**Background**

Restaurants, hotels and offices want a robot that carries dishes from kitchen to table and brings back the empties, so that staff can stay with the guests. A small maker of service robots will build this tray delivery robot in batches, about 60 a year. It works among people on hard indoor floors, through long shifts, with spills and daily wiping.

**Goals**

- Four open trays, 10 kg on each.
- At least 350 x 280 mm of use on each tray, with 130 mm clear above it.
- Carrying surfaces between 400 and 1,100 mm above the floor.
- At least 0.4 m/s when laden, and 10 hours on a charge.
- It finds its own way, shows and speaks messages to guests, and lights its trays.

**Constraints**

- At most 650 mm wide, 550 mm long and 1,600 mm high. It must turn round in an 800 mm aisle.
- At most 65 kg empty, so that two people can lift it into a van.
- Laden, it climbs 5 degree ramps, stays put on them without power, and drives forward over square sills of 8 mm.
- Parked and empty, it takes a push of 80 N on its screen without tipping.
- An emergency stop that a standing person can reach. It must still work if any one of its contacts fails, and halt the laden robot within 0.3 m on a dry floor, ramps included.
- Staff can push it away by hand with a flat battery.
- Spills on top must not reach the electronics. It won't be hosed down.
- A drive wheel, the battery and the electronics can each be changed without taking the trays off.

The maker is a sheet-metal fabricator. Sixty a year won't bear injection moulds or press tools for housings. Its deburring tumbler takes parts up to 300 mm long; longer edges are dressed by hand.

The designer's answer:

**1. Loads on the floor**

I plan for 58 kg empty, so 98 kg laden. On a 5 degree ramp the weight pulls with 98 x 9.81 x sin 5° = 84 N. Rolling adds about 10 N, and pulling away at 0.5 m/s² adds 49 N. That is 143 N, or 143 x 0.076 / 2 = 5.4 N m at each 152 mm drive wheel. If a caster hangs over a dip, one tyre may bear half the robot: 481 N.

**2. Drive wheels amidships**

Two driven wheels steer by their difference in speed. With their axle at the rear caster line, 172 mm aft, the front corners would sweep a circle of about 955 mm, too wide for the aisle. With the axle in the middle, the corners lie 343 mm out and sweep 686 mm. That needs casters at both ends. Four bought 75 mm swivel casters fit, and their wheels swing inside the base.

**3. Rockers, so that the tyres stay down**

Six rigid wheels fail at the foot of a ramp, where the middle pair would hang about 7.4 mm clear. Sprung casters would let the trays sink under load. So the casters are fixed to the frame, and each drive wheel trails on a rocker that drops over 9 mm and rises 13 mm.

The pivot is 78 mm ahead of the axle, the strut 58 mm behind it. A 2.5 mm wire spring, pressed in by 37 mm at 2.14 N/mm, gives 79 N, which puts 79 x 136 / 78 = 138 N on the tyre. With the drive unit's own weight I estimate 173 N, whatever the payload, as long as the strut is neither locked nor at its stop. As the pivot is 42 mm above the floor, a tyre gains 42/78 = 0.54 of its forward pull. Astern it loses as much.

**4. A separate axle for each wheel**

On the gearbox's own 12 mm shaft, the tyre's middle would sit some 25 mm out. There 481 N makes 12 N m, and 0.6 of it sideways at the tyre's radius another 22 N m. That is 200 MPa in rotating bending, on a keyed shaft. Instead a C45 axle runs in two 6004 bearings in a milled 6061 carriage. The shaft enters it with a key and brings torque only.

A 60 W motor and a 47:1 gearbox give 0.19 x 47 x 0.8 = 7.1 N m, against 5.4 needed. At 3,000 rpm the robot does 0.5 m/s.

**5. Rigid when parked, brakes off by hand**

Spring-applied brakes hold 0.25 x 47 = 12 N m a wheel; the ramp asks 3.2. The same supply holds open the valves in the strut dampers. Without current the struts lock, and the robot stands on six wheels. A knob under the rear edge lifts both brakes through Bowden cables and needs no power.

**6. Trays between two hollow uprights**

A single rear column would carry 40 kg as a cantilever: about 390 N at 0.2 m, or 78 N m at its foot. Two side uprights hold each tray at both ends, and leave front and back open.

Each upright is a welded box of 1.5 mm sheet, 30 mm thick and 125 mm deep, with the leads inside. A hand hole of 64 x 22 mm behind each tray bracket lets the leads be passed up, and the bracket then covers it. The lowest hole is the weak section. Half of an 80 N side push at 1,274 mm gives 34 N m there, and the trays add 11. Across the box that is 45 / 0.0285 = 1,580 N in 72 mm² of inner plate, or 22 MPa.

The trays are 412 x 330 mm in 2 mm 5052, with lips bent down and raised corner guards. They stand 175 mm apart.

**7. A base that sheds spills and opens from behind**

The deck laps over the apron and the rear panel. Foam strips 3 mm thick seal it against the uprights, where they are squeezed to 2.1 mm. Two more, under the deck's sloping rear corners, reach 2.5 mm past its edge, and the panel's side edges press them to about 2.2 mm. Flush with the deck's edge, they would leave a gap of about 1 mm. Fan louvres slope outward. The rear panel's leads all pass one floating drawer connector, so drawing the panel off unplugs them. The battery then slides out backward once its rear clamp is off. The electronics sit on one shelf under the deck, except the motor driver, which is bolted to the floor plate ahead of the battery.

**8. The head**

Two 22 mm square necks, welded between both plates of their uprights, carry a 3 mm head plate with a 15.6 inch touch display and the camera. Printed covers enclose the joints, and printed pods hold the speakers. The pods reach 280.5 mm from the centre and set the width, 561 mm.

**9. Power, stop and leads**

A 25.6 V, 30 Ah battery holds 768 Wh. At a mean of 75 W that lasts 10.2 hours.

The stop button, on the back of the head at 1,333 mm, has two contacts. One drops the contactor, the other disables the motor driver and opens the brakes' return. Either alone stops the robot, and the second does so even with a welded contactor. Leads to the rockers hang in free loops.

**Making**

- *Frame:* S235 box tube 25 x 25 x 2.5, sawn, drilled and welded in a jig. The side, end and cross tubes have key holes underneath for the screws.
- *Uprights, apron, deck, rear panel:* DC01 1.5 mm, laser-cut, bent and powder-coated. Bends have an inside radius of one thickness. These are too long for the tumbler, so the edges that hands meet are brushed by hand to a 0.3 mm break.
- *Trays, head cover:* 5052 sheet, laser-cut and bent, the trays also welded; brushed in the same way.
- *Brackets, floors, shelf:* 3 mm S235, laser-cut, the brackets also bent.
- *Carriages and pivot blocks:* milled 6061. *Axles and pivot pins:* turned C45. *Pivot bushes:* acetal.
- *Pods, shoulders, hood, louvres, stop housing:* PA12 sintered from powder, which needs no mould.
- *Mats:* rubber, pressed in a plain two-plate mould. It is the one mould here, and serves 240 mats a year.
- *Bought:* gearmotors, brakes, encoders, wheels, casters, dampers, battery, driver, computer, scanner, sensors, display.

**Assembly and service**

1. Weld and coat the frame, uprights and trays.
2. Fit casters, shelf pillars, floor sensors, brake release and drawer socket.
3. Build each drive unit on the bench, hang its strut, and bolt the unit in from below.
4. Fit driver, battery and the loaded shelf.
5. Bolt on the uprights and pass up the leads.
6. Fit apron, rear panel and deck.
7. Fit the trays from the bottom up, then pods and head.
8. Set the spring preload; test the brakes, stop circuit and hand release.

For a wheel change, the robot is raised by 120 mm. Two block screws and the lower strut screw, all reached from below, come out, with the plugs and the Bowden cable. The whole drive unit then drops out.

**Check against the brief**

- *Payload:* to be tested on a laden route. The stress worked out for the uprights is low, 22 MPa at the weak section; their feet and the notches at the holes have to be worked out before release.
- *Tray area and clearance:* met. The mats are 404 x 322 mm, with 155 mm clear over the middle 350 mm. The pods overhang the top tray's side edges by about 21 mm, outside that width.
- *Tray heights:* met, 463 to 988 mm.
- *Speed:* met on a clear floor, 0.5 m/s; astern it is held to 0.3. Among people the goal of 0.4 is open: the laden robot then runs on by 98 x 0.4² / (2 x 167) = 0.047 m, more than the thickest contact edge that fits, 40 mm. Harder braking has to be worked out, or the buyer asked about a lower speed.
- *Ten hours:* 10.2 by calculation with a new battery; to be tested. Once it has lost 1 - 750 / 768 = 2.3% of its capacity it falls short, so a larger battery or a lower draw has to be worked out.
- *Finding its way, messages, lights:* to be tested. A laser scanner on the deck, the camera, the display, two speakers and a light strip along each tray's front edge are there for it.
- *Size:* met as modelled, 561 x 473 x 1,424 mm over pods and louvres. *Turning:* met as modelled, 686 mm. With the contact edge both are open: 10 mm of it would make the base 490 mm long and the circle 714 mm, but that is too thin at 0.5 m/s.
- *Mass:* met as planned, 58 kg of the 65 allowed; the contact edge and all else still to be added have to stay within the other 7.
- *Ramp:* met on torque, climbing and holding. Pulling away uphill also takes a grip of 72 / (173 + 0.54 x 72) = 0.34, which a dry floor gives; a wet one is to be tested. Holding takes less, about 42 / (173 - 0.54 x 42) = 0.28 with the nose down, if the struts lock once it stands still; to be tested.
- *Sill:* to be tested. I estimate that a 10 mm step takes 255 N and a grip of 0.58, so 8 mm is near the limit; if it fails, larger front casters are needed. Astern the tyres unload, so it must not back over a sill laden.
- *Push on the screen:* met by calculation when it has last rolled forward, but missed if it is halted while backing and left so. I estimate 90 N in the first case and about 68 N in the second, since the rear casters' wheels then stand 50 mm further in. So the controller ends each backing with 0.3 m forward, a dozen times the casters' 25 mm trail, which swings them round for the 90 N; the manual asks the same of staff who pull it back by hand. At the screen's top edge, 1,372 mm up, that is 90 x 1,274 / 1,372 = 84 N, to be tested. While it drives the struts are free, and 35 N starts to rock it empty, or about 26 N astern. That stays open; for now the controller cuts the brakes' supply, which locks the struts, as soon as it feels a lean where its map shows no ramp or sill; to be tested. Astern it then bears only about 68 N. On ramps and sills it can still rock. An anti-tip foot behind the rear casters has to be worked out, for this and for the 68 N.
- *Emergency stop:* single-fault rule met. Reach met from behind and the sides; from the front one has to reach over or round the head, so a second button there is to be settled with the buyer. I estimate 0.18 m laden down the ramp on a dry floor, to be tested. On a slippery one, at a grip of 0.3, it may take 0.54 m. So the manual allows only ramps with a non-slip surface, which the climb, at a grip of 0.34, calls for anyway.
- *Pushing by hand:* the brakes lift without power, but the effort is to be tested, as the gearboxes are driven backward and the struts stay locked on a flat battery. No faster than a walk, since the motors then generate into the driver.
- *Spills:* to be tested. The foam strips beside the rear panel start about 5 mm below its upper bend and end about 11 mm above its lower one, so the small gaps there are a weak spot, and the base is open below. The strips have to be lengthened to close them. The mats lift out for the daily wiping; how the paint bears it is to be tested.
- *Service:* met; the trays stay on. To reach the electronics, the deck is lifted about 50 mm and drawn out backward under the lowest tray. The motor driver, screwed on from below, comes out forward once the apron is off too.
- *Other weak spots:* the uprights hide about 93 degrees of the floor scanner's view, and there is no bumper, so contact is sensed by jolt and motor current. That misses what a robot among people needs: a soft contact edge all round the base, wired into the stop circuit. If it is 10 mm thick, the robot turns in 2 x √(260² + 245²) = 714 mm. But at a grip of 0.6 the tyres brake with 2 x 0.6 x 173 / (1 + 0.6 x 0.54) = 157 N, and rolling adds 10 N, so on the level the laden robot runs on by 98 x 0.5² / (2 x 167) = 0.07 m, far more than such an edge can give. At 40 mm the base would be 550 mm long and turn in 2 x √(290² + 275²) = 799 mm, so there is no room for a thicker one, and among people the robot has to go slower than 0.5 m/s. Its thickness, the speed among people, the force at which it switches and the way of its leads have to be worked out together.

To the buyer: the model that follows still lacks the contact edge, which holds up its release. So do the push it bears after backing and its speed among people; on the speed, and on a second stop button in front, I need your answer. The hand brushing is not costed.

design.py (build123d, millimetres) builds the pieces and their assembly, and ends with product, the parts list, where each made piece names the folder of its shop programs. Its other words: bodies: what moves as one, the first standing still; joins: how the copies of a body hold; joints: a tree, each at 0 in the pose drawn; stops: copies that meet at the end of a range; loops: pins that close a linkage; couples: gears, screws, belts and cables; rolls: how it runs on the floor; springs: their two ends; cables: drawn only; order: each copy with the way it comes from, and how far; show: about six seconds of the product at work; along: threaded on before the wire is fixed; carries: the load of its use; yearly: how many are made in a year; spec: the ratings, loads, sizes and flows of such a product; drives: what moves each axis; tools: tool points with their payload. Part 1 of 4:

FILE: design.py
"""Four-tray indoor serving robot: two braked drive wheels on sprung rockers, four casters on the frame, two box uprights and a display head."""
import math
from itertools import combinations

from build123d import *


SIDES = (-1, 1)  # left and right, as one faces the display
UP, DOWN, FORE, AFT = (0, 0, 1), (0, 0, -1), (0, -1, 0), (0, 1, 0)
ON_BASE = (Align.CENTER, Align.CENTER, Align.MIN)
SKIN, GAUGE, PLATE = 1.5, 2, 3  # the three sheet thicknesses; each is bent at an inside radius of one thickness
EDGE_BREAK = 0.3  # on cut edges that a hand meets: large panels are brushed to it, carriages and key holes chamfered as they are cut
CLEAR = {2.5: 2.9, 3: 3.4, 4: 4.5, 5: 5.5, 6: 6.6, 8: 9}  # clearance holes
PITCH = {2.5: 0.45, 3: 0.5, 4: 0.7, 5: 0.8, 6: 1, 8: 1.25}
CLINCH = {4: (5.4, 7.9, 2), 5: (6.4, 8.7, 2)}  # self-clinching nuts: shank, body, height
STANDOFF = {3: 4.2, 4: 7.1}  # self-clinching standoffs: barrel
INSERT_D, INSERT_L = 4, 6  # M3 heat-set inserts
RIVNUT_D, RIVNUT_L, RIVNUT_HEAD = 7, 12, 1  # M5 rivet nuts with flat heads
WELD_NUT_HOLE, WELD_NUT_WAY = 10.5, 17  # for a DIN 929 M8 weld nut: the hole for its centring collar, and one that it passes through
SLIP = 1  # room across a welded, coated part for the print that goes over it
GASKET_T, GASKET_GAP = 2, 1.4  # foam, free and squeezed by 30%
SEAL_T, SEAL_GAP, SEAL_W = 3, 2.1, 10  # the same for the strips that seal the base, and their width


def grid(x, y):
    """The four corners of a pattern, from its half sizes."""
    return [(i * x, j * y) for j in (-1, 1) for i in (-1, 1)]


def mirrored(half):
    """A symmetric outline from its right half, listed upward."""
    return half + [(-x, y) for x, y in reversed(half)]


# Frame and floor
HALF_WIDTH, HALF_LENGTH = 250, 235
TUBE, TUBE_WALL, TUBE_R = 25, 2.5, 4
FRAME_Z = 90
FRAME_TOP = FRAME_Z + TUBE
RAIL_X, RAIL_Y, CROSS_Y, PIVOT_TUBE_Y = 235, 220, 96, -100  # centre lines of the tubes
BAY_X, BAY_Y = RAIL_X - TUBE / 2, RAIL_Y - TUBE / 2
FOOT_BOLTS, SKIRT_BOLTS = (-180, -55, 55, 180), (-180, -60, 60, 180)
KEY_HOLE = {5: 10, 6: 12, 8: 14}  # holes in the far wall of a tube, for a screw's head and key
FLOOR_Z = 100
FLOOR_TOP = FLOOR_Z + PLATE
FLOOR_EDGE = -88  # the front floor ends on the pivot tube
FLOOR_SENSORS = [(s * x, y, -s * toe) for x, y, toe in ((195, -194, 15), (85, 194, 180)) for s in SIDES]  # two look ahead and two astern, as (x, y, turn)
FLOOR_SENSOR_HOLES = [(-11.5, 0), (11.5, 0)]

# Base shell, as (y, z)
SKIRT_Z, APRON_Z, DECK_Z = 142, 229, 276
LAP = SKIN + 0.2  # one coated sheet over another
BAND_Y = -203
INNER_X = 220
SHELL_X = INNER_X - 0.5
DECK_X, DECK_WAIST_Y, DECK_REAR_X, DECK_REAR_Y = INNER_X - SEAL_GAP, -40, 115, 195
HIP = [(DECK_X, DECK_WAIST_Y, DECK_Z), (DECK_REAR_X, DECK_REAR_Y, DECK_Z), (DECK_X, HALF_LENGTH, SKIRT_Z)]  # waist, rear corner and heel
HIP_TIP = (22, 27)  # the hip's tip is too narrow for the brake, and is welded in
LIP_SLOTS, LIP_SLOT_Z = (18, 57), 252
APRON_SCREWS, PANEL_SCREWS = [(-150, -192), (150, -192)], [(-80, 183), (80, 183)]
APRON = [(-209, FRAME_TOP), (-HALF_LENGTH, FRAME_TOP), (-HALF_LENGTH, SKIRT_Z), (BAND_Y - LAP, APRON_Z), (BAND_Y - LAP, DECK_Z - SKIN), (-181, DECK_Z - SKIN)]
PANEL = [(172, DECK_Z - SKIN), (DECK_REAR_Y, DECK_Z - SKIN), (HALF_LENGTH, SKIRT_Z), (HALF_LENGTH, FRAME_Z + 2)]
PANEL_BOLTS = [(x, FRAME_Z + TUBE / 2) for x in SKIRT_BOLTS]
PANEL_FACE = Plane((0, HALF_LENGTH, SKIRT_Z), x_dir=(-1, 0, 0), z_dir=(0, DECK_Z - SKIN - SKIRT_Z, HALF_LENGTH - DECK_REAR_Y))
PANEL_HOLE = 22.3  # IEC 60947 panel hole
SWITCH_AT, FUSE_AT, CHARGE_AT, CHARGE_FUSE_AT = (0, 50), (45, 50), (-45, 50), (-45, 92)  # on the rear panel
SONAR_AT, FAN_AT = [(168, 26), (-168, 26)], [(110, 56), (-110, 56)]
PANEL_PARTS = [SWITCH_AT, FUSE_AT, CHARGE_AT, CHARGE_FUSE_AT, *SONAR_AT]
FAN, FAN_DEPTH, FAN_HOLES, GUARD_WIRE = 60, 15, grid(25, 25), 1.6
FAN_BOLTS = [(u + x, v + y) for u, v in FAN_AT for x, y in FAN_HOLES]
LOUVRE_T, LOUVRE_H, LOUVRE_SLOT, LOUVRE_PITCH = 3, 10, (36, 7), 9
DRAWER_X, DRAWER_Z, DRAWER, DRAWER_SCREW = -180, 130, (36, 18), 26  # the drawer connector that carries all the rear panel's leads
DRAWER_SCREWS = [(DRAWER_X + s * DRAWER_SCREW, DRAWER_Z) for s in SIDES]
DRAWER_BACK, DRAWER_NOSE, DRAWER_EAR, DRAWER_PLUG_L = 18, 14, 7, 21
SCANNER_Y, SCANNER_HOLES = -55, grid(21.5, 21.5)

# Uprights, as (y, z)
UPRIGHT = HALF_WIDTH - INNER_X
UPRIGHT_X, UPRIGHT_FRONT, UPRIGHT_BACK = INNER_X + UPRIGHT / 2, -82, 43
STRIP_HALF = UPRIGHT / 2 - SKIN
FRONT_EDGE = [(LAP - HALF_LENGTH, FRAME_TOP), (LAP - HALF_LENGTH, SKIRT_Z - 0.3), (BAND_Y, APRON_Z - 0.3), (BAND_Y, DECK_Z), (UPRIGHT_FRONT, 348), (UPRIGHT_FRONT, 953), (-100, 996)]
HORN = [(-74, 1022), (-52, 1118), (-16, 1118)]  # inside the pod
BACK_EDGE = [(-16, 1066), (UPRIGHT_BACK, 983), (UPRIGHT_BACK, 293), (-72, 218)]
TAIL_EDGE = [BACK_EDGE[-1], (HALF_LENGTH, SKIRT_Z), (HALF_LENGTH, FRAME_TOP)]
GUSSET = (-8, 260)  # where the deck's hip leaves the upright
HARNESS_AT, HARNESS_HOLE, WAY_HOLE = (-130, 238), 40, 26
LIGHT_Y, LIGHT_DROP, LIGHT_HOLE = -66, 6, 14  # the grommet passes the lead's plug
NECK, NECK_WALL, NECK_R, NECK_Y, NECK_FOOT, NECK_TOP = 22, 1.5, 2, -35, 1048, 1344
NECK_X = INNER_X + SKIN + NECK / 2
PACKER, PACKER_Z, PACKER_L = (UPRIGHT - 2 * SKIN - NECK, 15), 1050, 66
NECK_BOLTS, NECK_SLOT_Z, NECK_SLOT = (1309, 1333), 1268, (44, 14)

# Trays
TRAY_W, TRAY_D, TRAY_R, TRAY_LIP, TRAY_Y = 412, 330, 55, 16, -15
TRAY_FIRST, TRAY_PITCH = 459, 175
TRAY_ZS = [TRAY_FIRST + k * TRAY_PITCH for k in range(4)]
CORNER_X, CORNER_Y = TRAY_W / 2 - TRAY_R, TRAY_D / 2 - TRAY_R
GUARD_RISE = 17
MAT_BASE, RIB_H, RIB_W, RIB_PITCH, RIBS = 2, 2, 7, 14, 27
LED_T, LED_H, LED_WRAP = 4, 8, 70
BRACKET_Y, BRACKET_HALF, BRACKET_DROP, BRACKET_REACH = -20, 55, 38, 42
BRACKET_BOLT_Y, BRACKET_BOLT_DROP, TRAY_BOLT_X = 44, 21, 190
TRAY_BOLTS = [(s * TRAY_BOLT_X, BRACKET_Y + e * BRACKET_BOLT_Y) for s in SIDES for e in SIDES]
BRACKET_BOLTS = [(BRACKET_Y + e * BRACKET_BOLT_Y, z - TRAY_LIP - BRACKET_BOLT_DROP) for z in TRAY_ZS for e in SIDES]
TRAY_SPACER_D, TRAY_SPACER_WALL, TRAY_SPACER_L, STUD_L = 12, 3, TRAY_LIP - GAUGE, 30
HAND_HOLE = (64, 22)  # behind each bracket, which covers it: the leads are passed up the upright from one to the next
HAND_HOLES = [(BRACKET_Y, z - TRAY_LIP - BRACKET_BOLT_DROP) for z in TRAY_ZS]

# Pods, as (y, z)
POD_Z, POD_D, POD_HALF, POD_FACE = 1050, 96, 26, -112
POD_SIDE = [(-55, 1176), (-55, 1146), (-106, 1095), (-110, 991), (-88, 991), (-7, 1050), (-7, 1142), (-14, 1150), (-14, 1176)]
POD_ROOM = [(-101, 978), (-101, 997), (-75, 1024), (-53, 1119), (-15, 1119), (-15, 1068), (10, 1033), (10, 978)]
POD_SCREWS, POD_WALL, POD_SHELL = [(NECK_Y, 1100), (-60, 1036)], 6, 3.5
POD_TONGUE, POD_RING, POD_STUDS = (28, 3), (18, 11), [(s * 11, 996.5) for s in SIDES]
GRILLE_RIM, GRILLE_H, GRILLE_SCREWS = 4, 14, grid(31.5, 26)
SPEAKER_D, SPEAKER_RIM, SPEAKER_L = 64, 2.5, 18

# Head, as (x, z)
DISPLAY_W, DISPLAY_H, DISPLAY_D, DISPLAY_Z = 380, 224, 38, 1274
SCREEN_W, SCREEN_H, SCREEN_RISE = 344, 194, 1
HEAD_Y = NECK_Y + NECK / 2  # the plane of the display's back, the necks' backs and the head plate's front
VESA = grid(37.5, 37.5)  # VESA 75
DISPLAY_SOCKETS = {"video": (105, 1315), "usb": (105, 1304), "power": (-105, 1309), "camera": (0, 1303), "radio": (70, 1315)}
DISPLAY_PLUG = (12, 7)  # angled micro HDMI and USB-C plugs, which pass the necks' sleeves and slots
BEZEL_HOLES = [(-150, 109), (150, 109)]
HEAD_HALF = [(180, 1224), (180, 1298), (262, 1298), (262, 1324), (243, NECK_TOP), (31, NECK_TOP), (31, 1403), (13, 1419)]
COVER_GAP, COVER_LOW, COVER_TOP = 14, 1218, 1366
COVER_SCREWS = [(x, z) for z in (1238, 1333) for x in (-165, 165)]
STOP_Z, STOP_BOX, STOP_WALL, STOP_EAR = 1333, (56, 54, 52), 3, 35  # the stop button's housing, on the back of the head
STOP_SCREWS = [(s * STOP_EAR, STOP_Z) for s in SIDES]
RADIO = (6, 16, 26)
LID_T, LID_SEAT, LID_ROOM = COVER_GAP + SKIN, 11, 13
SHELL_T = 32
SHOULDER = [(191, 1284), (207, 1270), (207, 1249), (219, 1237), (246, 1237), (258, 1248), (258, 1266), (268, 1284), (268, 1327), (229, COVER_TOP), (191, COVER_TOP)]
SHOULDER_BOSS = [(199, 1284), (213, 1273), (213, 1252), (222, 1243), (243, 1243), (252, 1251), (252, 1268), (262, 1286), (262, 1324), (227, 1359), (211, 1359), (211, 1290)]
SHOULDER_GROOVES, SHOULDER_SCREWS = (222, 235, 248), [(254, 1312), (203, 1333), (251, 1259)]
HOOD = mirrored([(35, DISPLAY_Z + DISPLAY_H / 2 + 0.3), (35, 1405), (14, 1424)])
CAMERA_Z, CAMERA, CAMERA_L, LENS_D, HOOD_SCREWS = 1403, 28, 20, 16, [(-23, 1396), (23, 1396)]
CAMERA_DIP = 20  # it looks so far down, and ranges from 25 degrees above the level to 65 below: table tops and seats at the trays' heights

# Casters
FRONT_CASTER, REAR_CASTER = (135, -172), (180, 172)
CASTERS = [(s * x, y) for x, y in (FRONT_CASTER, REAR_CASTER) for s in SIDES]
CASTER_TURNS = (10, 36, 0, 0)
CASTER_D, CASTER_W, TRAIL, CASTER_PLATE_T, CASTER_HOLES = 75, 25, 25, 2.5, grid(24, 24)

# Drive units; their z runs outward from the gearbox's flange
WHEEL_D, WHEEL_W, RIM_D, WHEEL_FROM = 152, 45, 112, 39
AXLE_Z, DRIVE_X = WHEEL_D / 2, 132
BEARING_ID, BEARING_OD, BEARING_W, BEARING_GAP, BEARING_FROM = 20, 42, 12, 6, 6  # 6004
CARRIAGE_T = BEARING_FROM + 2 * BEARING_W + BEARING_GAP
LOBE, CARRIAGE_R, CARRIAGE_ROOT_R, LEAD_IN = 31, 5, 9, 0.5
PILOT_D, FLANGE, FLANGE_T, FLANGE_HOLES, FLANGE_THREAD = 38, 60, 6, grid(23.5, 23.5), 13
GEARBOX_L, MOTOR_L, BRAKE_L, ENCODER_L, MOTOR_D, BRAKE_D, RATIO = 48, 59, 14, 8, 57, 48, 47
MOTOR_BACK = -GEARBOX_L - MOTOR_L
BRAKE_BACK = MOTOR_BACK - BRAKE_L
TAIL_SHAFT_D, TAIL_SHAFT_END, TAIL_FLAT, DISC_PLAY = 8, BRAKE_BACK - 5.5, 3.5, 0.05  # the motor's rear shaft, its flat's distance from the axis, and the brake disc's play on both
MOTOR_BOLTS, ENCODER_BOLTS, ENCODER_SEAT = grid(15, 15), [(0, -19), (0, 19)], 4.5
MOTOR_SOCKET, BRAKE_SOCKET, ENCODER_SOCKET = (32, -95), (28, MOTOR_BACK - BRAKE_L / 2), (28, BRAKE_BACK - ENCODER_L / 2)  # radius and z
LEVER_AT, LEVER_L, LEVER_W, LEVER_T, LEVER_TURN, LEVER_LUG = 29, 24, 6, 3, 30, (18, 23)  # a brake's release lever, pinned behind the axis; the lug for its sheath
LEVER_PIN = (-LEVER_AT, 0, BRAKE_SOCKET[1])
SHAFT_D, KEY, KEY_L, KEY_AT, KEYWAY_TO = 12, 4, 20, 17, 7.8  # DIN 6885
AXLE_FROM, AXLE_NECK_D, AXLE_BORE_D, AXLE_KEYED = 2.5, 25, 17, 37
JOURNAL_D, GROOVE_D, GROOVE_W = BEARING_ID + 0.01, 19, 1.3  # k6 seat; DIN 471 groove
HUB_D, HUB_FROM, HUB_TO, WEB_T, SPIGOT_D = 62, 50, 58, 6, 24.95
AXLE_TO = HUB_TO + 5
WHEEL_BOLTS = [(23, 0), (0, 23), (-23, 0), (0, -23)]
SPACERS = {"inner": (20.2, 25), "outer": (37, 41.8)}

# Rockers. The four casters are on the frame. Each drive wheel trails on a rocker, which a coil spring round an oil damper presses down.
# A tyre bears 173 N at rest, whatever the payload, and 0.54 of its pull more, since the pivot lies ahead of it and above the floor.
# Laden, a square step of 10 takes a push of 255 N, 9.7 N m a wheel and a grip of 0.58; a 1:2 threshold takes 155 N. The front casters would lift at 204 N on the level, over the rated 187.
# The controller keeps to 0.5 m/s2, and to 0.3 m/s astern; empty, the first caster would lift at 1.4 m/s2.
# It ends each backing with 0.3 m forward, which swings the casters round, and sets the brakes when it feels a lean where its map shows no ramp or sill.
# Whenever the brakes are set, the dampers' valves are shut, and the robot stands rigid on six wheels: empty, it bears a push of 90 N on the screen, or 68 N if it was halted while backing;
# laden, a tilt of 13 degrees; and an emergency stop, ahead or astern, pitches it by less than 0.7 degrees.
PIVOT_Y, PIVOT_Z = -78, 42
STRUT_X, STRUT_Y, STRUT_Z, STRUT_L, STRUT_OUT, STRUT_IN = 150, 58, 50, 130, 16, 24  # lower eye, length on a level floor, and the stroke each way
STRUT_TOP = STRUT_Z + STRUT_L
EYE_D, EYE_PIN, EYE_W = 14, 8, 12  # the eyes turn on ISO 7379 shoulder screws, 8 x 12 with an M6 thread
DAMPER_D, DAMPER_FROM, DAMPER_TO, DAMPER_THREAD, ROD_D, PISTON_D, PISTON_T, PISTON_Z = 20, 45, 116, 26, 6, 16, 6, 67  # heights over the lower eye
SPRING_WIRE, SPRING_D, SPRING_COILS, SPRING_FREE, SPRING_L, SPRING_SEAT = 2.5, 29, 10, 125, 88, 17  # 2.14 N/mm, and 79 N as fitted
COLLAR_D, COLLAR_H = 32, 9.6
STRUT_EAR_T, STRUT_FACE = 8, STRUT_X + EYE_W / 2
STRUT_EAR = [(CROSS_Y - 11, FRAME_TOP), (CROSS_Y + 11, FRAME_TOP), (CROSS_Y + 11, STRUT_TOP - 10), (CROSS_Y - 9, STRUT_TOP + 10), (STRUT_Y - 10, STRUT_TOP + 10),
             (STRUT_Y - 10, STRUT_TOP - 10), (CROSS_Y - 19, STRUT_TOP - 10), (CROSS_Y - 11, STRUT_TOP - 18)]


def rocker_angle(stroke):
    """The angle at the pivot between the strut's eyes, with the strut pushed in so far."""
    arm, mast = (math.dist((PIVOT_Y, PIVOT_Z), (STRUT_Y, z)) for z in (STRUT_Z, STRUT_TOP))
    return math.degrees(math.acos((arm ** 2 + mast ** 2 - (STRUT_L - stroke) ** 2) / (2 * arm * mast)))


DROOP, BUMP = (round(abs(rocker_angle(stroke) - rocker_angle(0)), 2) for stroke in (-STRUT_OUT, STRUT_IN))
CARRIAGE_X = DRIVE_X + CARRIAGE_T / 2
PIVOT, TAIL_EYE = (PIVOT_Y, PIVOT_Z - AXLE_Z), (STRUT_Y, STRUT_Z - AXLE_Z)  # these and the carriage's outline are measured from the axle, aft and up
NOSE_R, TAIL_R, TAIL_CORNER, TAIL_Z = 16, 10, 9, STRUT_FACE - DRIVE_X  # the tail is cut back to TAIL_Z, for the strut's eye
NOSE_END, NOSE_LOW, NOSE_TOP = PIVOT[0] - NOSE_R, PIVOT[1] - NOSE_R, PIVOT[1] + NOSE_R
TAIL_END, TAIL_LOW, TAIL_TOP = TAIL_EYE[0] + TAIL_R, TAIL_EYE[1] - TAIL_R, TAIL_EYE[1] + TAIL_R
CARRIAGE = [(NOSE_END, NOSE_LOW, 14), (-66, NOSE_LOW, 20), (0, TAIL_LOW, 20), (TAIL_END, TAIL_LOW, TAIL_CORNER), (TAIL_END, TAIL_TOP, TAIL_CORNER), (LOBE, TAIL_TOP, CARRIAGE_ROOT_R), (LOBE, LOBE, CARRIAGE_R),
            (-LOBE, LOBE, CARRIAGE_R), (-LOBE, 5, CARRIAGE_ROOT_R), (-72, NOSE_TOP, 20), (NOSE_END, NOSE_TOP, 14)]  # corners, each with its radius
BLOCK_L, BLOCK_R, BLOCK_BOLT, BLOCK_FLANGE, BLOCK_SINK = 56, 3, 16, 12, 15  # its screws go in from below, through counterbores
BLOCK = [(-16, -16), (16, -16), (16, 8), (0, 43), (-34, 43), (-34, 22)]  # measured from the pivot; the front caster swings past its slanted face
BLOCK_STEP = (PIVOT_TUBE_Y + TUBE / 2 - PIVOT_Y, FLOOR_Z - TUBE - PIVOT_Z)  # the pivot tube lies in this step, which sets the wheel square
BUSH_D, BUSH_PRESS, BUSH_BORE, BUSH_L, BUSH_RIM_D, BUSH_RIM = 20, 0.09, 16, 20, 26, 2  # the press closes the bore by 0.09
PIN_D, PIN_BORE, PIN_PRESS, PIN_HEAD_D, PIN_HEAD, PIN_RECESS, END_PLAY = BUSH_BORE - 0.16, 18, 0.04, 22, 2.5, 25, 0.1
PIN_OUT = BLOCK_L + 2 * (BUSH_RIM + END_PLAY)
BLOCK_X = DRIVE_X - PIN_OUT / 2
BLOCK_BOLTS = [(s * BLOCK_X + e * BLOCK_BOLT, PIVOT_TUBE_Y) for s in SIDES for e in SIDES]
WASHER_D = 32

# Hand release of the brakes, under the rear edge. It needs no power: pulled out, the knob lifts both brakes through Bowden cables.
RELEASE_Y, RELEASE_Z, RELEASE_DEPTH, RELEASE_TAB, RELEASE_CORES, RELEASE_WAY = 195, 70, 46, 20, 4.5, (0, 178)
RELEASE_PULL = round(LEVER_L * math.sin(math.radians(LEVER_TURN)))

# Battery and electronics
BATTERY, BATTERY_Y, BATTERY_Z = (220, 188, 85), 20, 125  # with the rear panel and the rear clamp off, it slides out backward
PAD, PAD_Y, PAD_T, CRADLE_Z = (150, 30), 65, 3, BATTERY_Z - 2  # the clamps squeeze the foam by a third
CRADLE_HALF, CRADLE_TOE, CRADLE_CHEEK, CRADLE_HOLES = 72, 148, 65, grid(55, 138)
CRADLE_SCREWS = [(x, BATTERY_Y + y) for x, y in CRADLE_HOLES]
BATTERY_SOCKETS = {"plus": (-82, 160), "minus": (-98, 190), "charge": (-82, 190)}
SHELF_Z = 215
SHELF_TOP = SHELF_Z + PLATE
SHELF = mirrored([(204, -190), (204, -160), (172, -128), (172, 108)])
SHELF_WAY = (11, -125)
CLIP_Y, MOTOR_LEAD, BRAKE_LEAD, ENCODER_LEAD = -97, (96, 111), (87, 109), (80, 109)  # the drives' cables over the floor, as (x, z)
PILLARS, REAR_PILLARS = [(-188, -175), (188, -175)], [(-135, CROSS_Y), (135, CROSS_Y)]
POST_D, POST_THREAD, POST_DRILL = 12, 16, 20
PILLAR_L, REAR_PILLAR_L = SHELF_Z - FLOOR_TOP, SHELF_Z - FRAME_TOP
DRIVER_AT, DRIVER, DRIVER_HOLES = (0, -168), (150, 70, 30), grid(65, 26)
COMPUTER_AT, COMPUTER, COMPUTER_HOLES = (88, -130), (117, 112, 38), grid(65, 28)
CONTACTOR_AT, CONTACTOR, CONTACTOR_HOLES = (32, 35), (44, 34, 30), [(-28.5, -10), (28.5, 10)]
AMPLIFIER_AT, AMPLIFIER, AMPLIFIER_HOLES = (102, 10), (60, 44, 20), [(-36.5, -10), (36.5, 10)]
EAR_T = 3
BOARD_T, BOARD_LIFT = 1.6, 10
BOARD_Z = SHELF_Z + BOARD_LIFT
POWER_AT, POWER_SIZE, POWER_HOLES = (-78, -132), (140, 96), grid(65, 43)
CONTROL_AT, CONTROL_SIZE, CONTROL_HOLES = (-75, 12), (116, 80), grid(53, 35)
POWER_PLUGS = {"J1": (22, 39), "J2": (50, 39), "J3": (61, -29), "J4": (-63, -29), "J5": (-63, -17), "J6": (-63, -6), "J7": (-63, 5), "J8": (-63, 16), "J9": (-43, 40), "J10": (-16, 40),
               "J11": (59, 22), "J12": (59, 10), "J13": (48, -41), "J14": (63, -3), "J15": (63, -13)}
CONTROL_PLUGS = {"J1": (-33, -33), "J2": (-8, -33), "J3": (52, 21), "J4": (2, 33), "J5": (-20, 33), "J7": (20, -25), "J8": (38, -25), "J9": (51, -12),
                 "J11": (16, -34), "J12": (34, -34), "J13": (36, 33)}
BOARD_POSTS = [(at[0] + x, at[1] + y) for at, holes in ((POWER_AT, POWER_HOLES), (CONTROL_AT, CONTROL_HOLES)) for x, y in holes]
UNIT_SCREWS = [(at[0] + x, at[1] + y) for at, holes in ((COMPUTER_AT, COMPUTER_HOLES), (CONTACTOR_AT, CONTACTOR_HOLES), (AMPLIFIER_AT, AMPLIFIER_HOLES)) for x, y in holes]


# ---------------------------------------------------------------- features

def put(at, way=UP, x=None):
    """A place whose z points that way."""
    return Location(Plane(origin=at, x_dir=x, z_dir=way))


def facing(y):
    """The (x, z) plane at y; it extrudes toward the front."""
    return Plane.XZ.offset(-y)


def prism(plane, corners, amount, mode=Mode.ADD, radius=0):
    with BuildSketch(plane) as sketch:
        Polygon(*corners, align=None)
        if radius:
            fillet(sketch.vertices(), radius)
    extrude(sketch.sketch, amount, dir=plane.z_dir, mode=mode)


def slab(plane, centres, size, amount, mode=Mode.ADD, radius=0, turn=0):
    with BuildSketch(plane) as sketch:
        with Locations(*centres):
            if radius * 2 == size[1]:
                SlotOverall(*size, rotation=turn)
            elif radius:
                RectangleRounded(*size, radius, rotation=turn)
            else:
                Rectangle(*size, rotation=turn)
    extrude(sketch.sketch, amount, dir=plane.z_dir, mode=mode)


def discs(plane, centres, d, amount, mode=Mode.ADD):
    with BuildSketch(plane) as sketch:
        with Locations(*centres):
            Circle(d / 2)
    extrude(sketch.sketch, amount, dir=plane.z_dir, mode=mode)


def holes(plane, centres, d, depth):
    discs(plane, centres, d, depth, Mode.SUBTRACT)


def hexagon(plane, across_flats, amount, mode=Mode.ADD, sides=6, turn=0):
    with BuildSketch(plane) as sketch:
        RegularPolygon(across_flats / 2, sides, major_radius=False, rotation=turn)
    extrude(sketch.sketch, amount, dir=plane.z_dir, mode=mode)


def turned(profile, plane=Plane.XY, mode=Mode.ADD):
    """Revolves (radius, z) corners about the plane's z."""
    with BuildSketch(Plane(plane.origin, x_dir=plane.x_dir, z_dir=-plane.y_dir)) as sketch:
        Polygon(*profile, align=None)
    revolve(sketch.sketch, Axis(plane.origin, plane.z_dir), mode=mode)


def level(z):
    return Plane.XY.offset(z)


def folded(facets, t):
    """Sheet of thickness t behind flat facets, whose corners run anticlockwise; where two share an edge it is bent."""
    facets = [[Vector(p) for p in corners] for corners in facets]
    rims = lambda corners: list(zip(corners, corners[1:] + corners[:1]))
    normals = [sum((a.cross(b) for a, b in rims(corners)), Vector()).normalized() for corners in facets]
    flats, bends = [list(corners) for corners in facets], []
    for i, j in combinations(range(len(facets)), 2):
        for a, b in rims(facets[i]):
            along = (b - a).normalized()
            shared = [(p - a).dot(along) for p in facets[j] if (p - a).cross(along).length < 1e-4]
            if len(shared) < 2 or min(max(shared), (b - a).length) - max(min(shared), 0) < 1:
                continue
            angle, hinge = normals[i].get_angle(normals[j]), normals[i].cross(normals[j]).normalized()
            radius = 2 * t if hinge.dot(along) > 0 else -t
            setback = abs(radius) * math.tan(math.radians(angle / 2))
            inward = {i: normals[i].cross(along), j: along.cross(normals[j])}
            for k, way in inward.items():
                kept = []
                for p, q in rims(flats[k]):
                    u, v = (round((n - a).dot(way) - setback, 7) for n in (p, q))
                    kept += [p] * (u >= 0) + ([p + (q - p) * (u / (u - v))] if u * v < 0 else [])
                flats[k] = kept
            bends.append((i, a, along, inward, setback, radius, hinge, angle))
    with BuildPart() as sheet:
        for corners, normal in zip(flats, normals):
            extrude(Face(Wire.make_polygon(corners)), t, dir=-normal)
        for i, a, along, inward, setback, radius, hinge, angle in bends:
            spans = [[(p - a).dot(along) for p in flats[k] if abs((p - a).dot(way) - setback) < 1e-4] for k, way in inward.items()]
            p, q = (a + inward[i] * setback + along * s for s in (max(map(min, spans)), min(map(max, spans))))
            section = Face(Wire.make_polygon([p, q, q - normals[i] * t, p - normals[i] * t]))
            revolve(section, Axis(p - normals[i] * radius, hinge), angle)
    return sheet.part


def break_edges(sheet, t, size):
    """Chamfers a bent sheet's straight cut edges on both faces; each chamfer runs out just short of a bend."""
    planes = sheet.faces().filter_by(GeomType.PLANE)
    skins = planes.filter_by(lambda face: face.area > t * face.outer_wire().length / 2)
    outward = {edge: skin.normal_at() for skin in skins for edge in skin.edges()}
    bends, wedges = [v.center() for v in sheet.faces().filter_by(GeomType.CYLINDER).vertices()], []
    for rim in planes - skins:
        for edge in rim.edges().filter_by(lambda edge: edge in outward):
            start, end = (size if edge @ k in bends else 0 for k in (0, 1))
            corner = edge @ 0 + (edge % 0) * start
            section = Face(Wire.make_polygon([corner, corner - outward[edge] * size, corner - rim.normal_at() * size]))
            wedges.append(extrude(section, edge.length - start - end, dir=edge % 0, mode=Mode.PRIVATE))
    add(wedges, mode=Mode.SUBTRACT)


def band(profile, halves):
    """Facets across x along a (y, z) profile; halves: the half width of all, or of each, or of each one's two ends."""
    halves = halves if isinstance(halves, list) else [halves] * (len(profile) - 1)
    halves = [h if isinstance(h, tuple) else (h, h) for h in halves]
    return [[(-u, *p), (u, *p), (v, *q), (-v, *q)] for p, q, (u, v) in zip(profile, profile[1:], halves)]


def between(p, q, distance):
    """The point that lies so far from p toward q."""
    return tuple(a + (b - a) * distance / math.dist(p, q) for a, b in zip(p, q))


def box_tube(plane, size, wall, radius, length):
    slab(plane, [(0, 0)], (size, size), length, radius=radius)
    slab(plane, [(0, 0)], (size - 2 * wall, size - 2 * wall), length, Mode.SUBTRACT, radius - wall)


def ring(bore, outside, length):
    with BuildPart() as part:
        discs(Plane.XY, [(0, 0)], outside, length)
        holes(Plane.XY, [(0, 0)], bore, length)
    return part.part


def other_hand(part):
    with BuildPart() as twin:
        add(part)
        mirror(about=Plane.YZ, mode=Mode.REPLACE)
    return twin.part


# ---------------------------------------------------------------- frame

def key_holes(xs, size):
    """In a tube's underside, with their mouths broken."""
    with Locations(*[put((x, 0, -TUBE / 2), DOWN) for x in xs]):
        CounterSinkHole(KEY_HOLE[size] / 2, KEY_HOLE[size] / 2 + EDGE_BREAK, TUBE / 2, 90)


def mitred_tube(half, bolts=(), size=None):
    with BuildPart() as tube:
        box_tube(Plane.YZ.offset(-half - TUBE), TUBE, TUBE_WALL, TUBE_R, 2 * (half + TUBE))
        prism(level(-TUBE), mirrored([(half + TUBE, -TUBE), (half - TUBE, TUBE)]), 2 * TUBE, Mode.INTERSECT)
        if bolts:
            holes(Plane.XY, [(x, 0) for x in bolts], CLEAR[size], TUBE)
            key_holes(bolts, size)
    return tube.part


def make_side_tube():
    return mitred_tube(RAIL_Y, FOOT_BOLTS, 8)


def make_end_tube():
    return mitred_tube(RAIL_X, SKIRT_BOLTS, 5)


def make_rear_tube():
    """Holds the rear panel's rivet nuts in its outer wall."""
    with BuildPart() as tube:
        add(mitred_tube(RAIL_X))
        holes(Plane.XZ, [(x, 0) for x in SKIRT_BOLTS], RIVNUT_D, TUBE)
    return tube.part


def bay_tube():
    box_tube(Plane.YZ.offset(-BAY_X), TUBE, TUBE_WALL, TUBE_R, 2 * BAY_X)


def make_cross_tube():
    """The struts' ears and the rear pillars stand on it."""
    with BuildPart() as tube:
        bay_tube()
        holes(Plane.XY, [(x, 0) for x, y in REAR_PILLARS], CLEAR[6], TUBE)
        key_holes([x for x, y in REAR_PILLARS], 6)
    return tube.part


def make_pivot_tube():
    """The pivot blocks hang under it, on nuts that are welded in through its top."""
    with BuildPart() as tube:
        bay_tube()
        holes(Plane.XY, [(x, 0) for x, y in BLOCK_BOLTS], WELD_NUT_HOLE, -TUBE)
        holes(Plane.XY, [(x, 0) for x, y in BLOCK_BOLTS], WELD_NUT_WAY, TUBE)
    return tube.part


def sensor_holes(numbers):
    for k in numbers:
        holes(Plane(floor_sensor(k, 0)), FLOOR_SENSOR_HOLES, CLEAR[3], PLATE)
        holes(Plane(floor_sensor(k, 0)), [(0, 0)], 11, PLATE)


def make_floor_plate():
    with BuildPart() as floor:
        prism(Plane.XY, mirrored([(BAY_X, -BAY_Y), (BAY_X, FLOOR_EDGE)]), PLATE, radius=3)
        holes(Plane.XY, CASTER_BOLTS[:8] + PILLARS, CLEAR[6], PLATE)
        holes(Plane.XY, CRADLE_SCREWS[:2], CLINCH[5][0], PLATE)
        holes(Plane.XY, [(DRIVER_AT[0] + x, DRIVER_AT[1] + y) for x, y in DRIVER_HOLES], CLEAR[4], PLATE)
        sensor_holes((0, 1))
    return floor.part


def make_rear_floor():
    """Carries the rear casters and the cradle."""
    with BuildPart() as floor:
        prism(Plane.XY, mirrored([(BAY_X, CROSS_Y + TUBE / 2), (BAY_X, BAY_Y)]), PLATE, radius=3)
        holes(Plane.XY, CASTER_BOLTS[8:], CLEAR[6], PLATE)
        holes(Plane.XY, CRADLE_SCREWS[2:], CLINCH[5][0], PLATE)
        holes(Plane.XY, [RELEASE_WAY], LIGHT_HOLE, PLATE)
        sensor_holes((2, 3))
    return floor.part


def make_strut_ear():
    """Reaches over the spring to the strut's upper eye."""
    with BuildPart() as ear:
        prism(Plane.YZ, STRUT_EAR, STRUT_EAR_T, radius=2)
        holes(Plane.YZ, [(STRUT_Y, STRUT_TOP)], 6, STRUT_EAR_T)
    return ear.part


def make_release_tab():
    """Hangs under the rear floor and holds the brake release."""
    with BuildPart() as tab:
        prism(facing(RELEASE_Y), mirrored([(RELEASE_TAB, RELEASE_Z - RELEASE_TAB), (RELEASE_TAB, FLOOR_Z)]), PLATE)
        fillet(tab.edges().filter_by(Axis.Y).group_by(Axis.Z)[0], 12)
        holes(facing(RELEASE_Y), [(0, RELEASE_Z)], PANEL_HOLE, PLATE)
    return tab.part


def make_socket_tab():
    """Stands against the rear tube and holds the drawer connector's socket."""
    half = DRAWER_SCREW + 9
    with BuildPart() as tab:
        prism(facing(BAY_Y), [(DRAWER_X + x, z) for x, z in mirrored([(half, FLOOR_TOP), (half, DRAWER_Z + 17)])], PLATE)
        fillet(tab.edges().filter_by(Axis.Y).group_by(Axis.Z)[-1], 6)
        slab(facing(BAY_Y), [(DRAWER_X, DRAWER_Z)], (DRAWER[0] + 3, DRAWER[1] + 3), PLATE, Mode.SUBTRACT, 2)
        holes(facing(BAY_Y), DRAWER_SCREWS, CLINCH[4][0], PLATE)
    return tab.part


# ---------------------------------------------------------------- base shell

def make_apron(edge_break=EDGE_BREAK):
    with BuildPart() as apron:
        add(folded(band(APRON, [SHELL_X, HALF_WIDTH, HALF_WIDTH, DECK_X, DECK_X]), SKIN))
        if edge_break:
            break_edges(apron, SKIN, edge_break)
        holes(level(FRAME_TOP), [(x, -RAIL_Y) for x in SKIRT_BOLTS], CLINCH[5][0], SKIN)
        holes(level(DECK_Z - SKIN), APRON_SCREWS, CLINCH[4][0], -SKIN)
    return apron.part


def make_deck(edge_break=EDGE_BREAK):
    """The lid of the base: a flat top, a lip over the apron and two hips that fall to the rear corners."""
    front = BAND_Y - 2 * LAP
    top = [(x, y, DECK_Z) for x, y in mirrored([(DECK_X, front), (DECK_X, DECK_WAIST_Y), (DECK_REAR_X, DECK_REAR_Y)])]
    waist, rear, heel = HIP
    hip = [rear, between(waist, rear, HIP_TIP[0]), between(waist, heel, HIP_TIP[1]), between(heel, waist, 9), between(heel, rear, 7)]
    lip = band([(front, APRON_Z + SKIN), (front, DECK_Z)], DECK_X)
    with BuildPart() as deck:
        add(folded([top, hip, [(-x, y, z) for x, y, z in reversed(hip)], *lip], SKIN))
        if edge_break:
            break_edges(deck, SKIN, edge_break)
        holes(level(DECK_Z), APRON_SCREWS + PANEL_SCREWS, CLEAR[4], -SKIN)
        holes(level(DECK_Z), [(x, SCANNER_Y + y) for x, y in SCANNER_HOLES], CLEAR[2.5], -SKIN)
        holes(level(DECK_Z), [(0, SCANNER_Y)], 18, -SKIN)
        slab(facing(front), [(x, LIP_SLOT_Z) for x in LIP_SLOTS], (16, 3), -SKIN, Mode.SUBTRACT, 1.5)
        if edge_break:
            chamfer(deck.faces().filter_by(Axis.Y).sort_by(Axis.Y)[0].inner_wires().edges(), edge_break)  # the slots' mouths
    return deck.part


def make_hip_tip():
    waist, rear, heel = map(Vector, HIP)
    with BuildPart() as tip:
        prism(Plane.XY, [(0, 0), (HIP_TIP[0], 0), Vector(HIP_TIP[1], 0).rotate(Axis.Z, (rear - waist).get_angle(heel - waist))], SKIN)
    return tip.part


def along_deck(front, margin, t):
    """A strip under the side edge of the deck and its hip, from that y backward."""
    edge = [(front, DECK_Z), HIP[0][1:], between(HIP[2], HIP[0], 9)[1:]]
    with BuildPart() as strip:
        prism(Plane.YZ, [(y, z - SEAL_W) for y, z in edge] + [(y, z - margin) for y, z in reversed(edge)], t)
    return strip.part


def make_deck_cheek():
    """Welded under the deck's side edge, which it stiffens; its face squeezes the seal."""
    return along_deck(APRON[-1][0] + 1, SKIN, SKIN)


def make_deck_seal():
    """Stuck on an upright, where the deck's edge and cheek press on it."""
    return along_deck(BAND_Y, 0, SEAL_T)


def make_hip_seal():
    """Reaches past the hip's edge, so that the rear panel's side edge presses into it."""
    end, lip = math.dist(*HIP[1:]) - 14, 2.5
    with BuildPart() as seal:
        prism(Plane.XY, [(4, -lip), (end, -lip), (end, SEAL_W), (4, SEAL_W)], SEAL_T)
    return seal.part


def make_scanner_gasket():
    """Keeps spills from the hole for the scanner's plug."""
    return ring(24, 44, GASKET_T)


def make_rear_panel(edge_break=EDGE_BREAK):
    """The service panel: two screws from above and four from behind free it, and drawing it off unplugs all its leads."""
    narrow, wide = DECK_REAR_X - 3.6, DECK_X - 5  # the slope's side edges lie evenly under the hips and squeeze their seals
    with BuildPart() as panel:
        add(folded(band(PANEL, [narrow, (narrow, wide), SHELL_X]), SKIN))
        if edge_break:
            break_edges(panel, SKIN, edge_break)
        holes(facing(HALF_LENGTH), PANEL_BOLTS, CLEAR[5], SKIN)
        holes(facing(HALF_LENGTH), DRAWER_SCREWS, CLEAR[4], SKIN)
        holes(level(DECK_Z - SKIN), PANEL_SCREWS, CLINCH[4][0], -SKIN)
        holes(PANEL_FACE, PANEL_PARTS, PANEL_HOLE, -SKIN)
        holes(PANEL_FACE, FAN_BOLTS, CLEAR[4], -SKIN)
        slab(PANEL_FACE, FAN_AT, (LOUVRE_SLOT[0] + 2, 5 * LOUVRE_PITCH), -SKIN, Mode.SUBTRACT, 3)
    return panel.part


def make_fan_louvre():
    """Five slots that fall outward shed what runs down the panel."""
    (width, gap), h = LOUVRE_SLOT, LOUVRE_H
    with BuildPart() as louvre:
        slab(Plane.XY, [(0, -2)], (FAN + 2, FAN + 6), LOUVRE_T, radius=4)
        slab(Plane.XY, [(0, -h / 2)], (width + 4, FAN - 1), h, radius=2)
        for k in range(-2, 3):
            low = k * LOUVRE_PITCH - gap / 2
            prism(Plane.YZ.offset(-width / 2), [(low, 0), (low + gap, 0), (low + gap - h, h), (low - h, h)], width, Mode.SUBTRACT)
        holes(Plane.XY, FAN_HOLES, CLEAR[4], LOUVRE_T)
    return louvre.part


# ---------------------------------------------------------------- uprights

def make_outer_plate(edge_break=EDGE_BREAK):
    with BuildPart() as plate:
        prism(Plane.YZ, FRONT_EDGE + HORN + BACK_EDGE + TAIL_EDGE[1:], SKIN, radius=SKIN)
        if edge_break:
            chamfer(plate.faces().filter_by(Axis.X).edges(), edge_break)
    return plate.part


def inner_plate(edge_break, lights):
    with BuildPart() as plate:
        prism(Plane.YZ, FRONT_EDGE + HORN + BACK_EDGE[:-1] + [GUSSET] + TAIL_EDGE[1:], SKIN, radius=SKIN)
        slab(Plane.YZ, HAND_HOLES, HAND_HOLE, SKIN, Mode.SUBTRACT, 5)
        if edge_break:
            chamfer(plate.faces().filter_by(Axis.X).edges(), edge_break)
        holes(Plane.YZ, BRACKET_BOLTS, CLINCH[5][0], SKIN)
        holes(Plane.YZ, POD_SCREWS, CLINCH[4][0], SKIN)
        holes(Plane.YZ, [HARNESS_AT], HARNESS_HOLE, SKIN)
        if lights:
            holes(Plane.YZ, [(LIGHT_Y, z - LIGHT_DROP) for z in TRAY_ZS], LIGHT_HOLE, SKIN)
    return plate.part


def make_left_inner_plate(edge_break=EDGE_BREAK):
    return inner_plate(edge_break, lights=True)


def make_right_inner_plate(edge_break=EDGE_BREAK):
    return inner_plate(edge_break, lights=False)


def make_front_strip():
    return folded(band(FRONT_EDGE, STRIP_HALF), SKIN)


def make_back_strip():
    return folded(band(BACK_EDGE[:-1] + [between(BACK_EDGE[-1], BACK_EDGE[-2], 0.5)], STRIP_HALF), SKIN)


def make_tail_strip():
    return folded(band(TAIL_EDGE, STRIP_HALF), SKIN)


def make_foot_bar():
    """Closes the upright underneath and carries its weld nuts."""
    toe, heel = FRONT_EDGE[0][0] + SKIN, HALF_LENGTH - SKIN
    with BuildPart() as bar:
        prism(Plane.XY, mirrored([(STRIP_HALF, toe), (STRIP_HALF, heel)]), PLATE)
        holes(Plane.XY, [(0, y) for y in FOOT_BOLTS], WELD_NUT_HOLE, PLATE)
    return bar.part


def make_neck():
    with BuildPart() as neck:
        box_tube(level(NECK_FOOT), NECK, NECK_WALL, NECK_R, NECK_TOP - NECK_FOOT)
        holes(Plane.XZ, [(0, z) for z in NECK_BOLTS], KEY_HOLE[5], NECK)
        holes(Plane.XZ, [(0, z) for z in NECK_BOLTS], CLEAR[5], -NECK)
        slab(Plane.XZ, [(0, NECK_SLOT_Z)], NECK_SLOT, -NECK, Mode.SUBTRACT, NECK_SLOT[1] / 2, 90)  # way out for the cables
        holes(Plane.YZ.offset(-NECK), [(0, POD_SCREWS[0][1])], KEY_HOLE[5], 2 * NECK)  # room for the pod's nut
    return neck.part


def make_neck_packer():
    """Welded between the neck and the outer plate, so that both plates carry the head."""
    with BuildPart() as packer:
        slab(Plane.XY, [(0, 0)], PACKER, PACKER_L)
    return packer.part

# ---------------------------------------------------------------- trays

def make_tray(edge_break=EDGE_BREAK):
    x, y, u, v = TRAY_W / 2, TRAY_D / 2, CORNER_X - GAUGE, CORNER_Y - GAUGE
    top = [(x, -y, 0), (x, y, 0), (-x, y, 0), (-x, -y, 0)]
    ends = [((-u, -y), (u, -y)), ((x, -v), (x, v)), ((u, y), (-u, y)), ((-x, v), (-x, -v))]
    with BuildSketch() as corners:
        RectangleRounded(TRAY_W - 2 * GAUGE, TRAY_D - 2 * GAUGE, TRAY_R - GAUGE)
        Rectangle(2 * CORNER_X, TRAY_D, mode=Mode.SUBTRACT)
        Rectangle(TRAY_W, 2 * CORNER_Y, mode=Mode.SUBTRACT)
    with BuildPart() as tray:
        add(folded([top] + [[(*p, -TRAY_LIP), (*q, -TRAY_LIP), (*q, 0), (*p, 0)] for p, q in ends], GAUGE))
        slab(Plane.XY, grid(CORNER_X + TRAY_R / 2, CORNER_Y + TRAY_R / 2), (TRAY_R, TRAY_R), -GAUGE, Mode.SUBTRACT)
        extrude(corners.sketch, -GAUGE)
        slab(Plane.XY, grid(CORNER_X - GAUGE / 2, y), (14, GAUGE), -GAUGE, Mode.SUBTRACT, GAUGE / 2, 90)  # bend reliefs
        slab(Plane.XY, grid(x, CORNER_Y - GAUGE / 2), (14, GAUGE), -GAUGE, Mode.SUBTRACT, GAUGE / 2)
        if edge_break:
            break_edges(tray, GAUGE, edge_break)
        holes(Plane.XY, [(a, b - TRAY_Y) for a, b in TRAY_BOLTS], 5, -GAUGE)  # for the self-clinching studs
    return tray.part


def make_corner_guard():
    """A rolled quarter ring that closes the tray's corner and stands above the mat."""
    with BuildPart() as guard:
        with BuildSketch(Plane.XZ):
            with Locations((TRAY_R - GAUGE, -TRAY_LIP)):
                Rectangle(GAUGE, TRAY_LIP + GUARD_RISE, align=Align.MIN)
        revolve(axis=Axis.Z, revolution_arc=90)
    return guard.part


def make_tray_bracket():
    h = BRACKET_HALF
    leg = [(0, -h, -BRACKET_DROP), (0, h, -BRACKET_DROP), (0, h, 0), (0, -h, 0)]
    seat = [(0, -h, 0), (0, h, 0), (-BRACKET_REACH, h, 0), (-BRACKET_REACH, -h, 0)]
    with BuildPart() as bracket:
        add(folded([seat, leg], PLATE))
        fillet(bracket.edges().filter_by(Axis.Z).group_by(Axis.X)[0] + bracket.edges().filter_by(Axis.X).group_by(Axis.Z)[0], 6)
        holes(Plane.YZ, [(e * BRACKET_BOLT_Y, -BRACKET_BOLT_DROP) for e in SIDES], CLEAR[5], -PLATE)
        slab(Plane.XY, [(TRAY_BOLT_X - INNER_X, e * BRACKET_BOLT_Y) for e in SIDES], (8, CLEAR[5]), -PLATE, Mode.SUBTRACT, CLEAR[5] / 2)
    return bracket.part


def make_tray_spacer():
    """Round each stud, between tray and bracket: 70 mm2 of it bear beside the slot."""
    return ring(TRAY_SPACER_D - 2 * TRAY_SPACER_WALL, TRAY_SPACER_D, TRAY_SPACER_L)


def make_mat():
    inset = 2 * GAUGE
    size, radius = (TRAY_W - 2 * inset, TRAY_D - 2 * inset), TRAY_R - inset
    with BuildPart() as mat:
        slab(Plane.XY, [(0, 0)], size, MAT_BASE, radius=radius)
        with BuildSketch(Plane.XZ):
            with Locations((0, MAT_BASE + RIB_H / 2)), GridLocations(RIB_PITCH, 0, RIBS, 1):
                Trapezoid(RIB_W + 1, RIB_H, 70)
        extrude(amount=TRAY_D / 2, both=True)
        slab(Plane.XY, [(0, 0)], size, MAT_BASE + RIB_H, Mode.INTERSECT, radius)
    return mat.part


def make_led_strip():
    """Bonded to the tray's front lip and round both front guards."""
    with BuildPart() as strip:
        slab(Plane.XY, [(0, -TRAY_D / 2 - LED_T / 2)], (2 * CORNER_X, LED_T), LED_H)
        for s in SIDES:
            with BuildSketch(Plane.YZ.offset(s * CORNER_X)):
                with Locations((-TRAY_D / 2 - LED_T, 0)):
                    Rectangle(LED_T, LED_H, align=Align.MIN)
            revolve(axis=Axis((s * CORNER_X, -CORNER_Y, 0), (0, 0, s)), revolution_arc=LED_WRAP)
    return strip.part


# ---------------------------------------------------------------- pods and head

def make_right_pod():
    """Slides down over the neck and the top of the upright, and holds a speaker."""
    face = Plane((0, POD_FACE, POD_Z), x_dir=(1, 0, 0), z_dir=FORE)
    slope = Plane((0, *between(POD_SIDE[1], POD_SIDE[2], 24)), x_dir=(1, 0, 0), z_dir=(0, -1, 1)).offset(POD_TONGUE[1])
    (y, z), (u, v), rise = POD_SIDE[1], POD_SIDE[2], POD_TONGUE[1] * math.sqrt(2)
    tongue, chin = [(y, z), (y, z + rise), (u, v + rise), (u, v)], facing(POD_SIDE[3][0] - 1)
    inner, outer = Plane.YZ.offset(INNER_X - NECK_X), Plane.YZ.offset(POD_HALF)
    bore, seat = SPEAKER_D / 2 + 0.4, -SPEAKER_RIM - GASKET_GAP
    with BuildPart() as pod:
        prism(Plane.YZ.offset(-POD_HALF), POD_SIDE, 2 * POD_HALF)
        chamfer([e for f in pod.faces().filter_by(Axis.X) for e in f.edges()], 2.5)
        with BuildSketch(Plane.YZ):  # the speaker's chamber
            Polygon(*POD_SIDE, align=None)
            offset(amount=-POD_SHELL, kind=Kind.INTERSECTION)
        extrude(amount=POD_HALF - POD_SHELL, both=True, mode=Mode.SUBTRACT)
        discs(inner, POD_SCREWS, POD_RING[0] + 4, NECK_X - INNER_X - POD_HALF + 1)
        slab(level(POD_SIDE[0][1] - 1), [(0, NECK_Y)], (NECK + 7, NECK + 7), -20)
        turned([(0, 0), (POD_D / 2 - 1, 0), (POD_D / 2, -1), (POD_D / 2, -15), (22, -30), (0, -30)], face)
        prism(Plane.YZ.offset(-POD_TONGUE[0] / 2), tongue, POD_TONGUE[0])
        hexagon(slope, 22, 3)
        holes(slope.offset(3), [(0, 0)], 9, -2)
        slab(chin, [(0, POD_STUDS[0][1])], (30, 5), -7, Mode.SUBTRACT, 2.5)
        discs(chin.offset(-3), POD_STUDS, 6.5, 4)
        prism(inner, POD_ROOM, UPRIGHT + SLIP, Mode.SUBTRACT)
        slab(level(POD_ROOM[3][1]), [(0, NECK_Y)], (NECK + SLIP, NECK + SLIP), 60, Mode.SUBTRACT)
        turned([(0, 0), (bore, 0), (bore, seat), (29, seat), (29, -10), (19, -21), (12, -21), (12, -46), (0, -46)], face, Mode.SUBTRACT)
        holes(face, GRILLE_SCREWS, INSERT_D, -INSERT_L - 2)
        holes(inner, POD_SCREWS, CLEAR[4], -POD_WALL)
        holes(inner.offset(-POD_WALL), POD_SCREWS, 10, -POD_HALF)
        holes(outer, POD_SCREWS[:1], POD_RING[0], -2)
        discs(outer.offset(-2), POD_SCREWS[:1], POD_RING[1], 2)
        holes(Plane.YZ.offset(-POD_HALF), POD_SCREWS[:1], POD_RING[0], 2)
    return pod.part


def make_left_pod():
    return other_hand(make_right_pod())


def make_pod_grille():
    with BuildPart() as grille:
        turned([(0, GRILLE_RIM), (43, GRILLE_RIM), (40, GRILLE_H), (0, GRILLE_H)])
        prism(Plane.XZ.offset(-POD_D / 2), mirrored([(36, GRILLE_RIM), (31, GRILLE_H)]), POD_D, Mode.INTERSECT)
        holes(level(GRILLE_RIM), GRILLE_SCREWS, 8, GRILLE_H)
        discs(Plane.XY, [(0, 0)], POD_D - 2, GRILLE_RIM)
        holes(Plane.XY, [(0, 0)], 57, GRILLE_H - 3)
        holes(Plane.XY, GRILLE_SCREWS, CLEAR[3], GRILLE_RIM)
        slab(Plane.XY, [(15 * s, 12 * k) for s in SIDES for k in (-1, 0, 1)], (17, 3.5), GRILLE_H, Mode.SUBTRACT, 1.75)
    return grille.part


def make_speaker_gasket():
    return ring(57, SPEAKER_D, GASKET_T)


def make_camera_gasket():
    return ring(LENS_D + 1, 24, GASKET_T)


def shoulder_window():
    slab(facing(0), [(201, 1351)], (13, 4), 70, Mode.SUBTRACT, 2, -25)


def make_right_shoulder():
    front = facing(HEAD_Y - SHELL_T)
    with BuildPart() as shoulder:
        prism(facing(HEAD_Y), SHOULDER, SHELL_T)
        chamfer(shoulder.faces().sort_by(Axis.Y)[0].edges(), 2.5)
        prism(front, SHOULDER_BOSS, 3)
        slab(front.offset(3), [(x, 1307) for x in SHOULDER_GROOVES], (46, 4), -3, Mode.SUBTRACT, 2, 90)
        prism(front, [(190, 1290), (200, 1290), (207, 1297), (207, 1337), (200, 1344), (190, 1344)], -8, Mode.SUBTRACT)
        slab(facing(HEAD_Y), [(NECK_X, NECK_TOP - 60)], (NECK + SLIP, 120 + SLIP), NECK + SLIP / 2, Mode.SUBTRACT)
        holes(facing(HEAD_Y), SHOULDER_SCREWS, INSERT_D, INSERT_L + 3)
        shoulder_window()
    return shoulder.part


def make_left_shoulder():
    return other_hand(make_right_shoulder())


def lid(outline, pocket, channel, screws):
    """A rear lid, with a pocket that grips the head plate and a channel for the cables."""
    prism(facing(HEAD_Y), outline, -LID_T, radius=1)
    prism(facing(HEAD_Y), pocket, -PLATE, Mode.SUBTRACT)
    prism(facing(HEAD_Y), channel, -LID_ROOM, Mode.SUBTRACT)
    holes(facing(HEAD_Y), screws, CLEAR[3], -LID_T)
    holes(facing(HEAD_Y + LID_SEAT), screws, 6.5, -LID_T)


def make_right_shoulder_lid():
    pocket = [(190, 1297.5), (262.5, 1297.5), (262.5, 1324.5), (243.5, 1344.5), (190, 1344.5)]
    channel = [(190, 1292), (210, 1292), (222, 1280), (222, 1244), (244, 1244), (244, 1340), (222, 1340), (222, 1323), (190, 1323)]
    with BuildPart() as cover:
        lid(SHOULDER, pocket, channel, SHOULDER_SCREWS)
        shoulder_window()
    return cover.part


def make_left_shoulder_lid():
    return other_hand(make_right_shoulder_lid())


def make_camera_hood():
    front = Plane((0, HEAD_Y - SHELL_T, CAMERA_Z), x_dir=(1, 0, 0), z_dir=FORE)
    with BuildPart() as hood:
        prism(facing(HEAD_Y), HOOD, SHELL_T)
        chamfer(hood.faces().sort_by(Axis.Y)[0].edges(), 2)
        hexagon(front, 25, -3, Mode.SUBTRACT, 8, 22.5)
        holes(front, [(0, 0)], LENS_D + 0.6, -SHELL_T)
        holes(front, [(-22, -4), (22, -4)], 2, -4)  # microphone ports
        slab(front.offset(-4), [(0, -4)], (47, 3), 4 + CAMERA_L - SHELL_T, Mode.SUBTRACT)
        slab(facing(HEAD_Y), [(0, CAMERA_Z)], (CAMERA + 0.7, CAMERA + 0.7), CAMERA_L + GASKET_GAP, Mode.SUBTRACT)
        holes(facing(HEAD_Y), HOOD_SCREWS, INSERT_D, INSERT_L + 3)
    return hood.part


def make_camera_lid():
    with BuildPart() as cover:
        lid(mirrored([(35, COVER_TOP + 0.5), *HOOD[1:3]]), mirrored([(31.5, 1358), (31.5, 1403.5), (13.5, 1419.5)]), mirrored([(12, 1358), (12, 1414)]), HOOD_SCREWS)
    return cover.part


def make_head_plate():
    """Joins the necks and carries the display and the camera."""
    plane = facing(HEAD_Y)
    with BuildPart() as plate:
        prism(plane, mirrored(HEAD_HALF), -PLATE, radius=3)
        slab(plane, [(s * 100, 1286) for s in SIDES], (96, 80), -PLATE, Mode.SUBTRACT, 8)
        slab(plane, [(0, 1283)], (46, 70), -PLATE, Mode.SUBTRACT, 8)
        holes(plane, [(0, CAMERA_Z)], 16, -PLATE)
        holes(plane, [(x, DISPLAY_Z + z) for x, z in VESA], CLEAR[4], -PLATE)
        holes(plane, [(s * NECK_X, z) for s in SIDES for z in NECK_BOLTS], CLINCH[5][0], -PLATE)
        holes(plane, COVER_SCREWS + STOP_SCREWS, STANDOFF[4], -PLATE)
        holes(plane, HOOD_SCREWS + [(s * x, z) for s in SIDES for x, z in SHOULDER_SCREWS[:2]], CLEAR[3], -PLATE)
    return plate.part
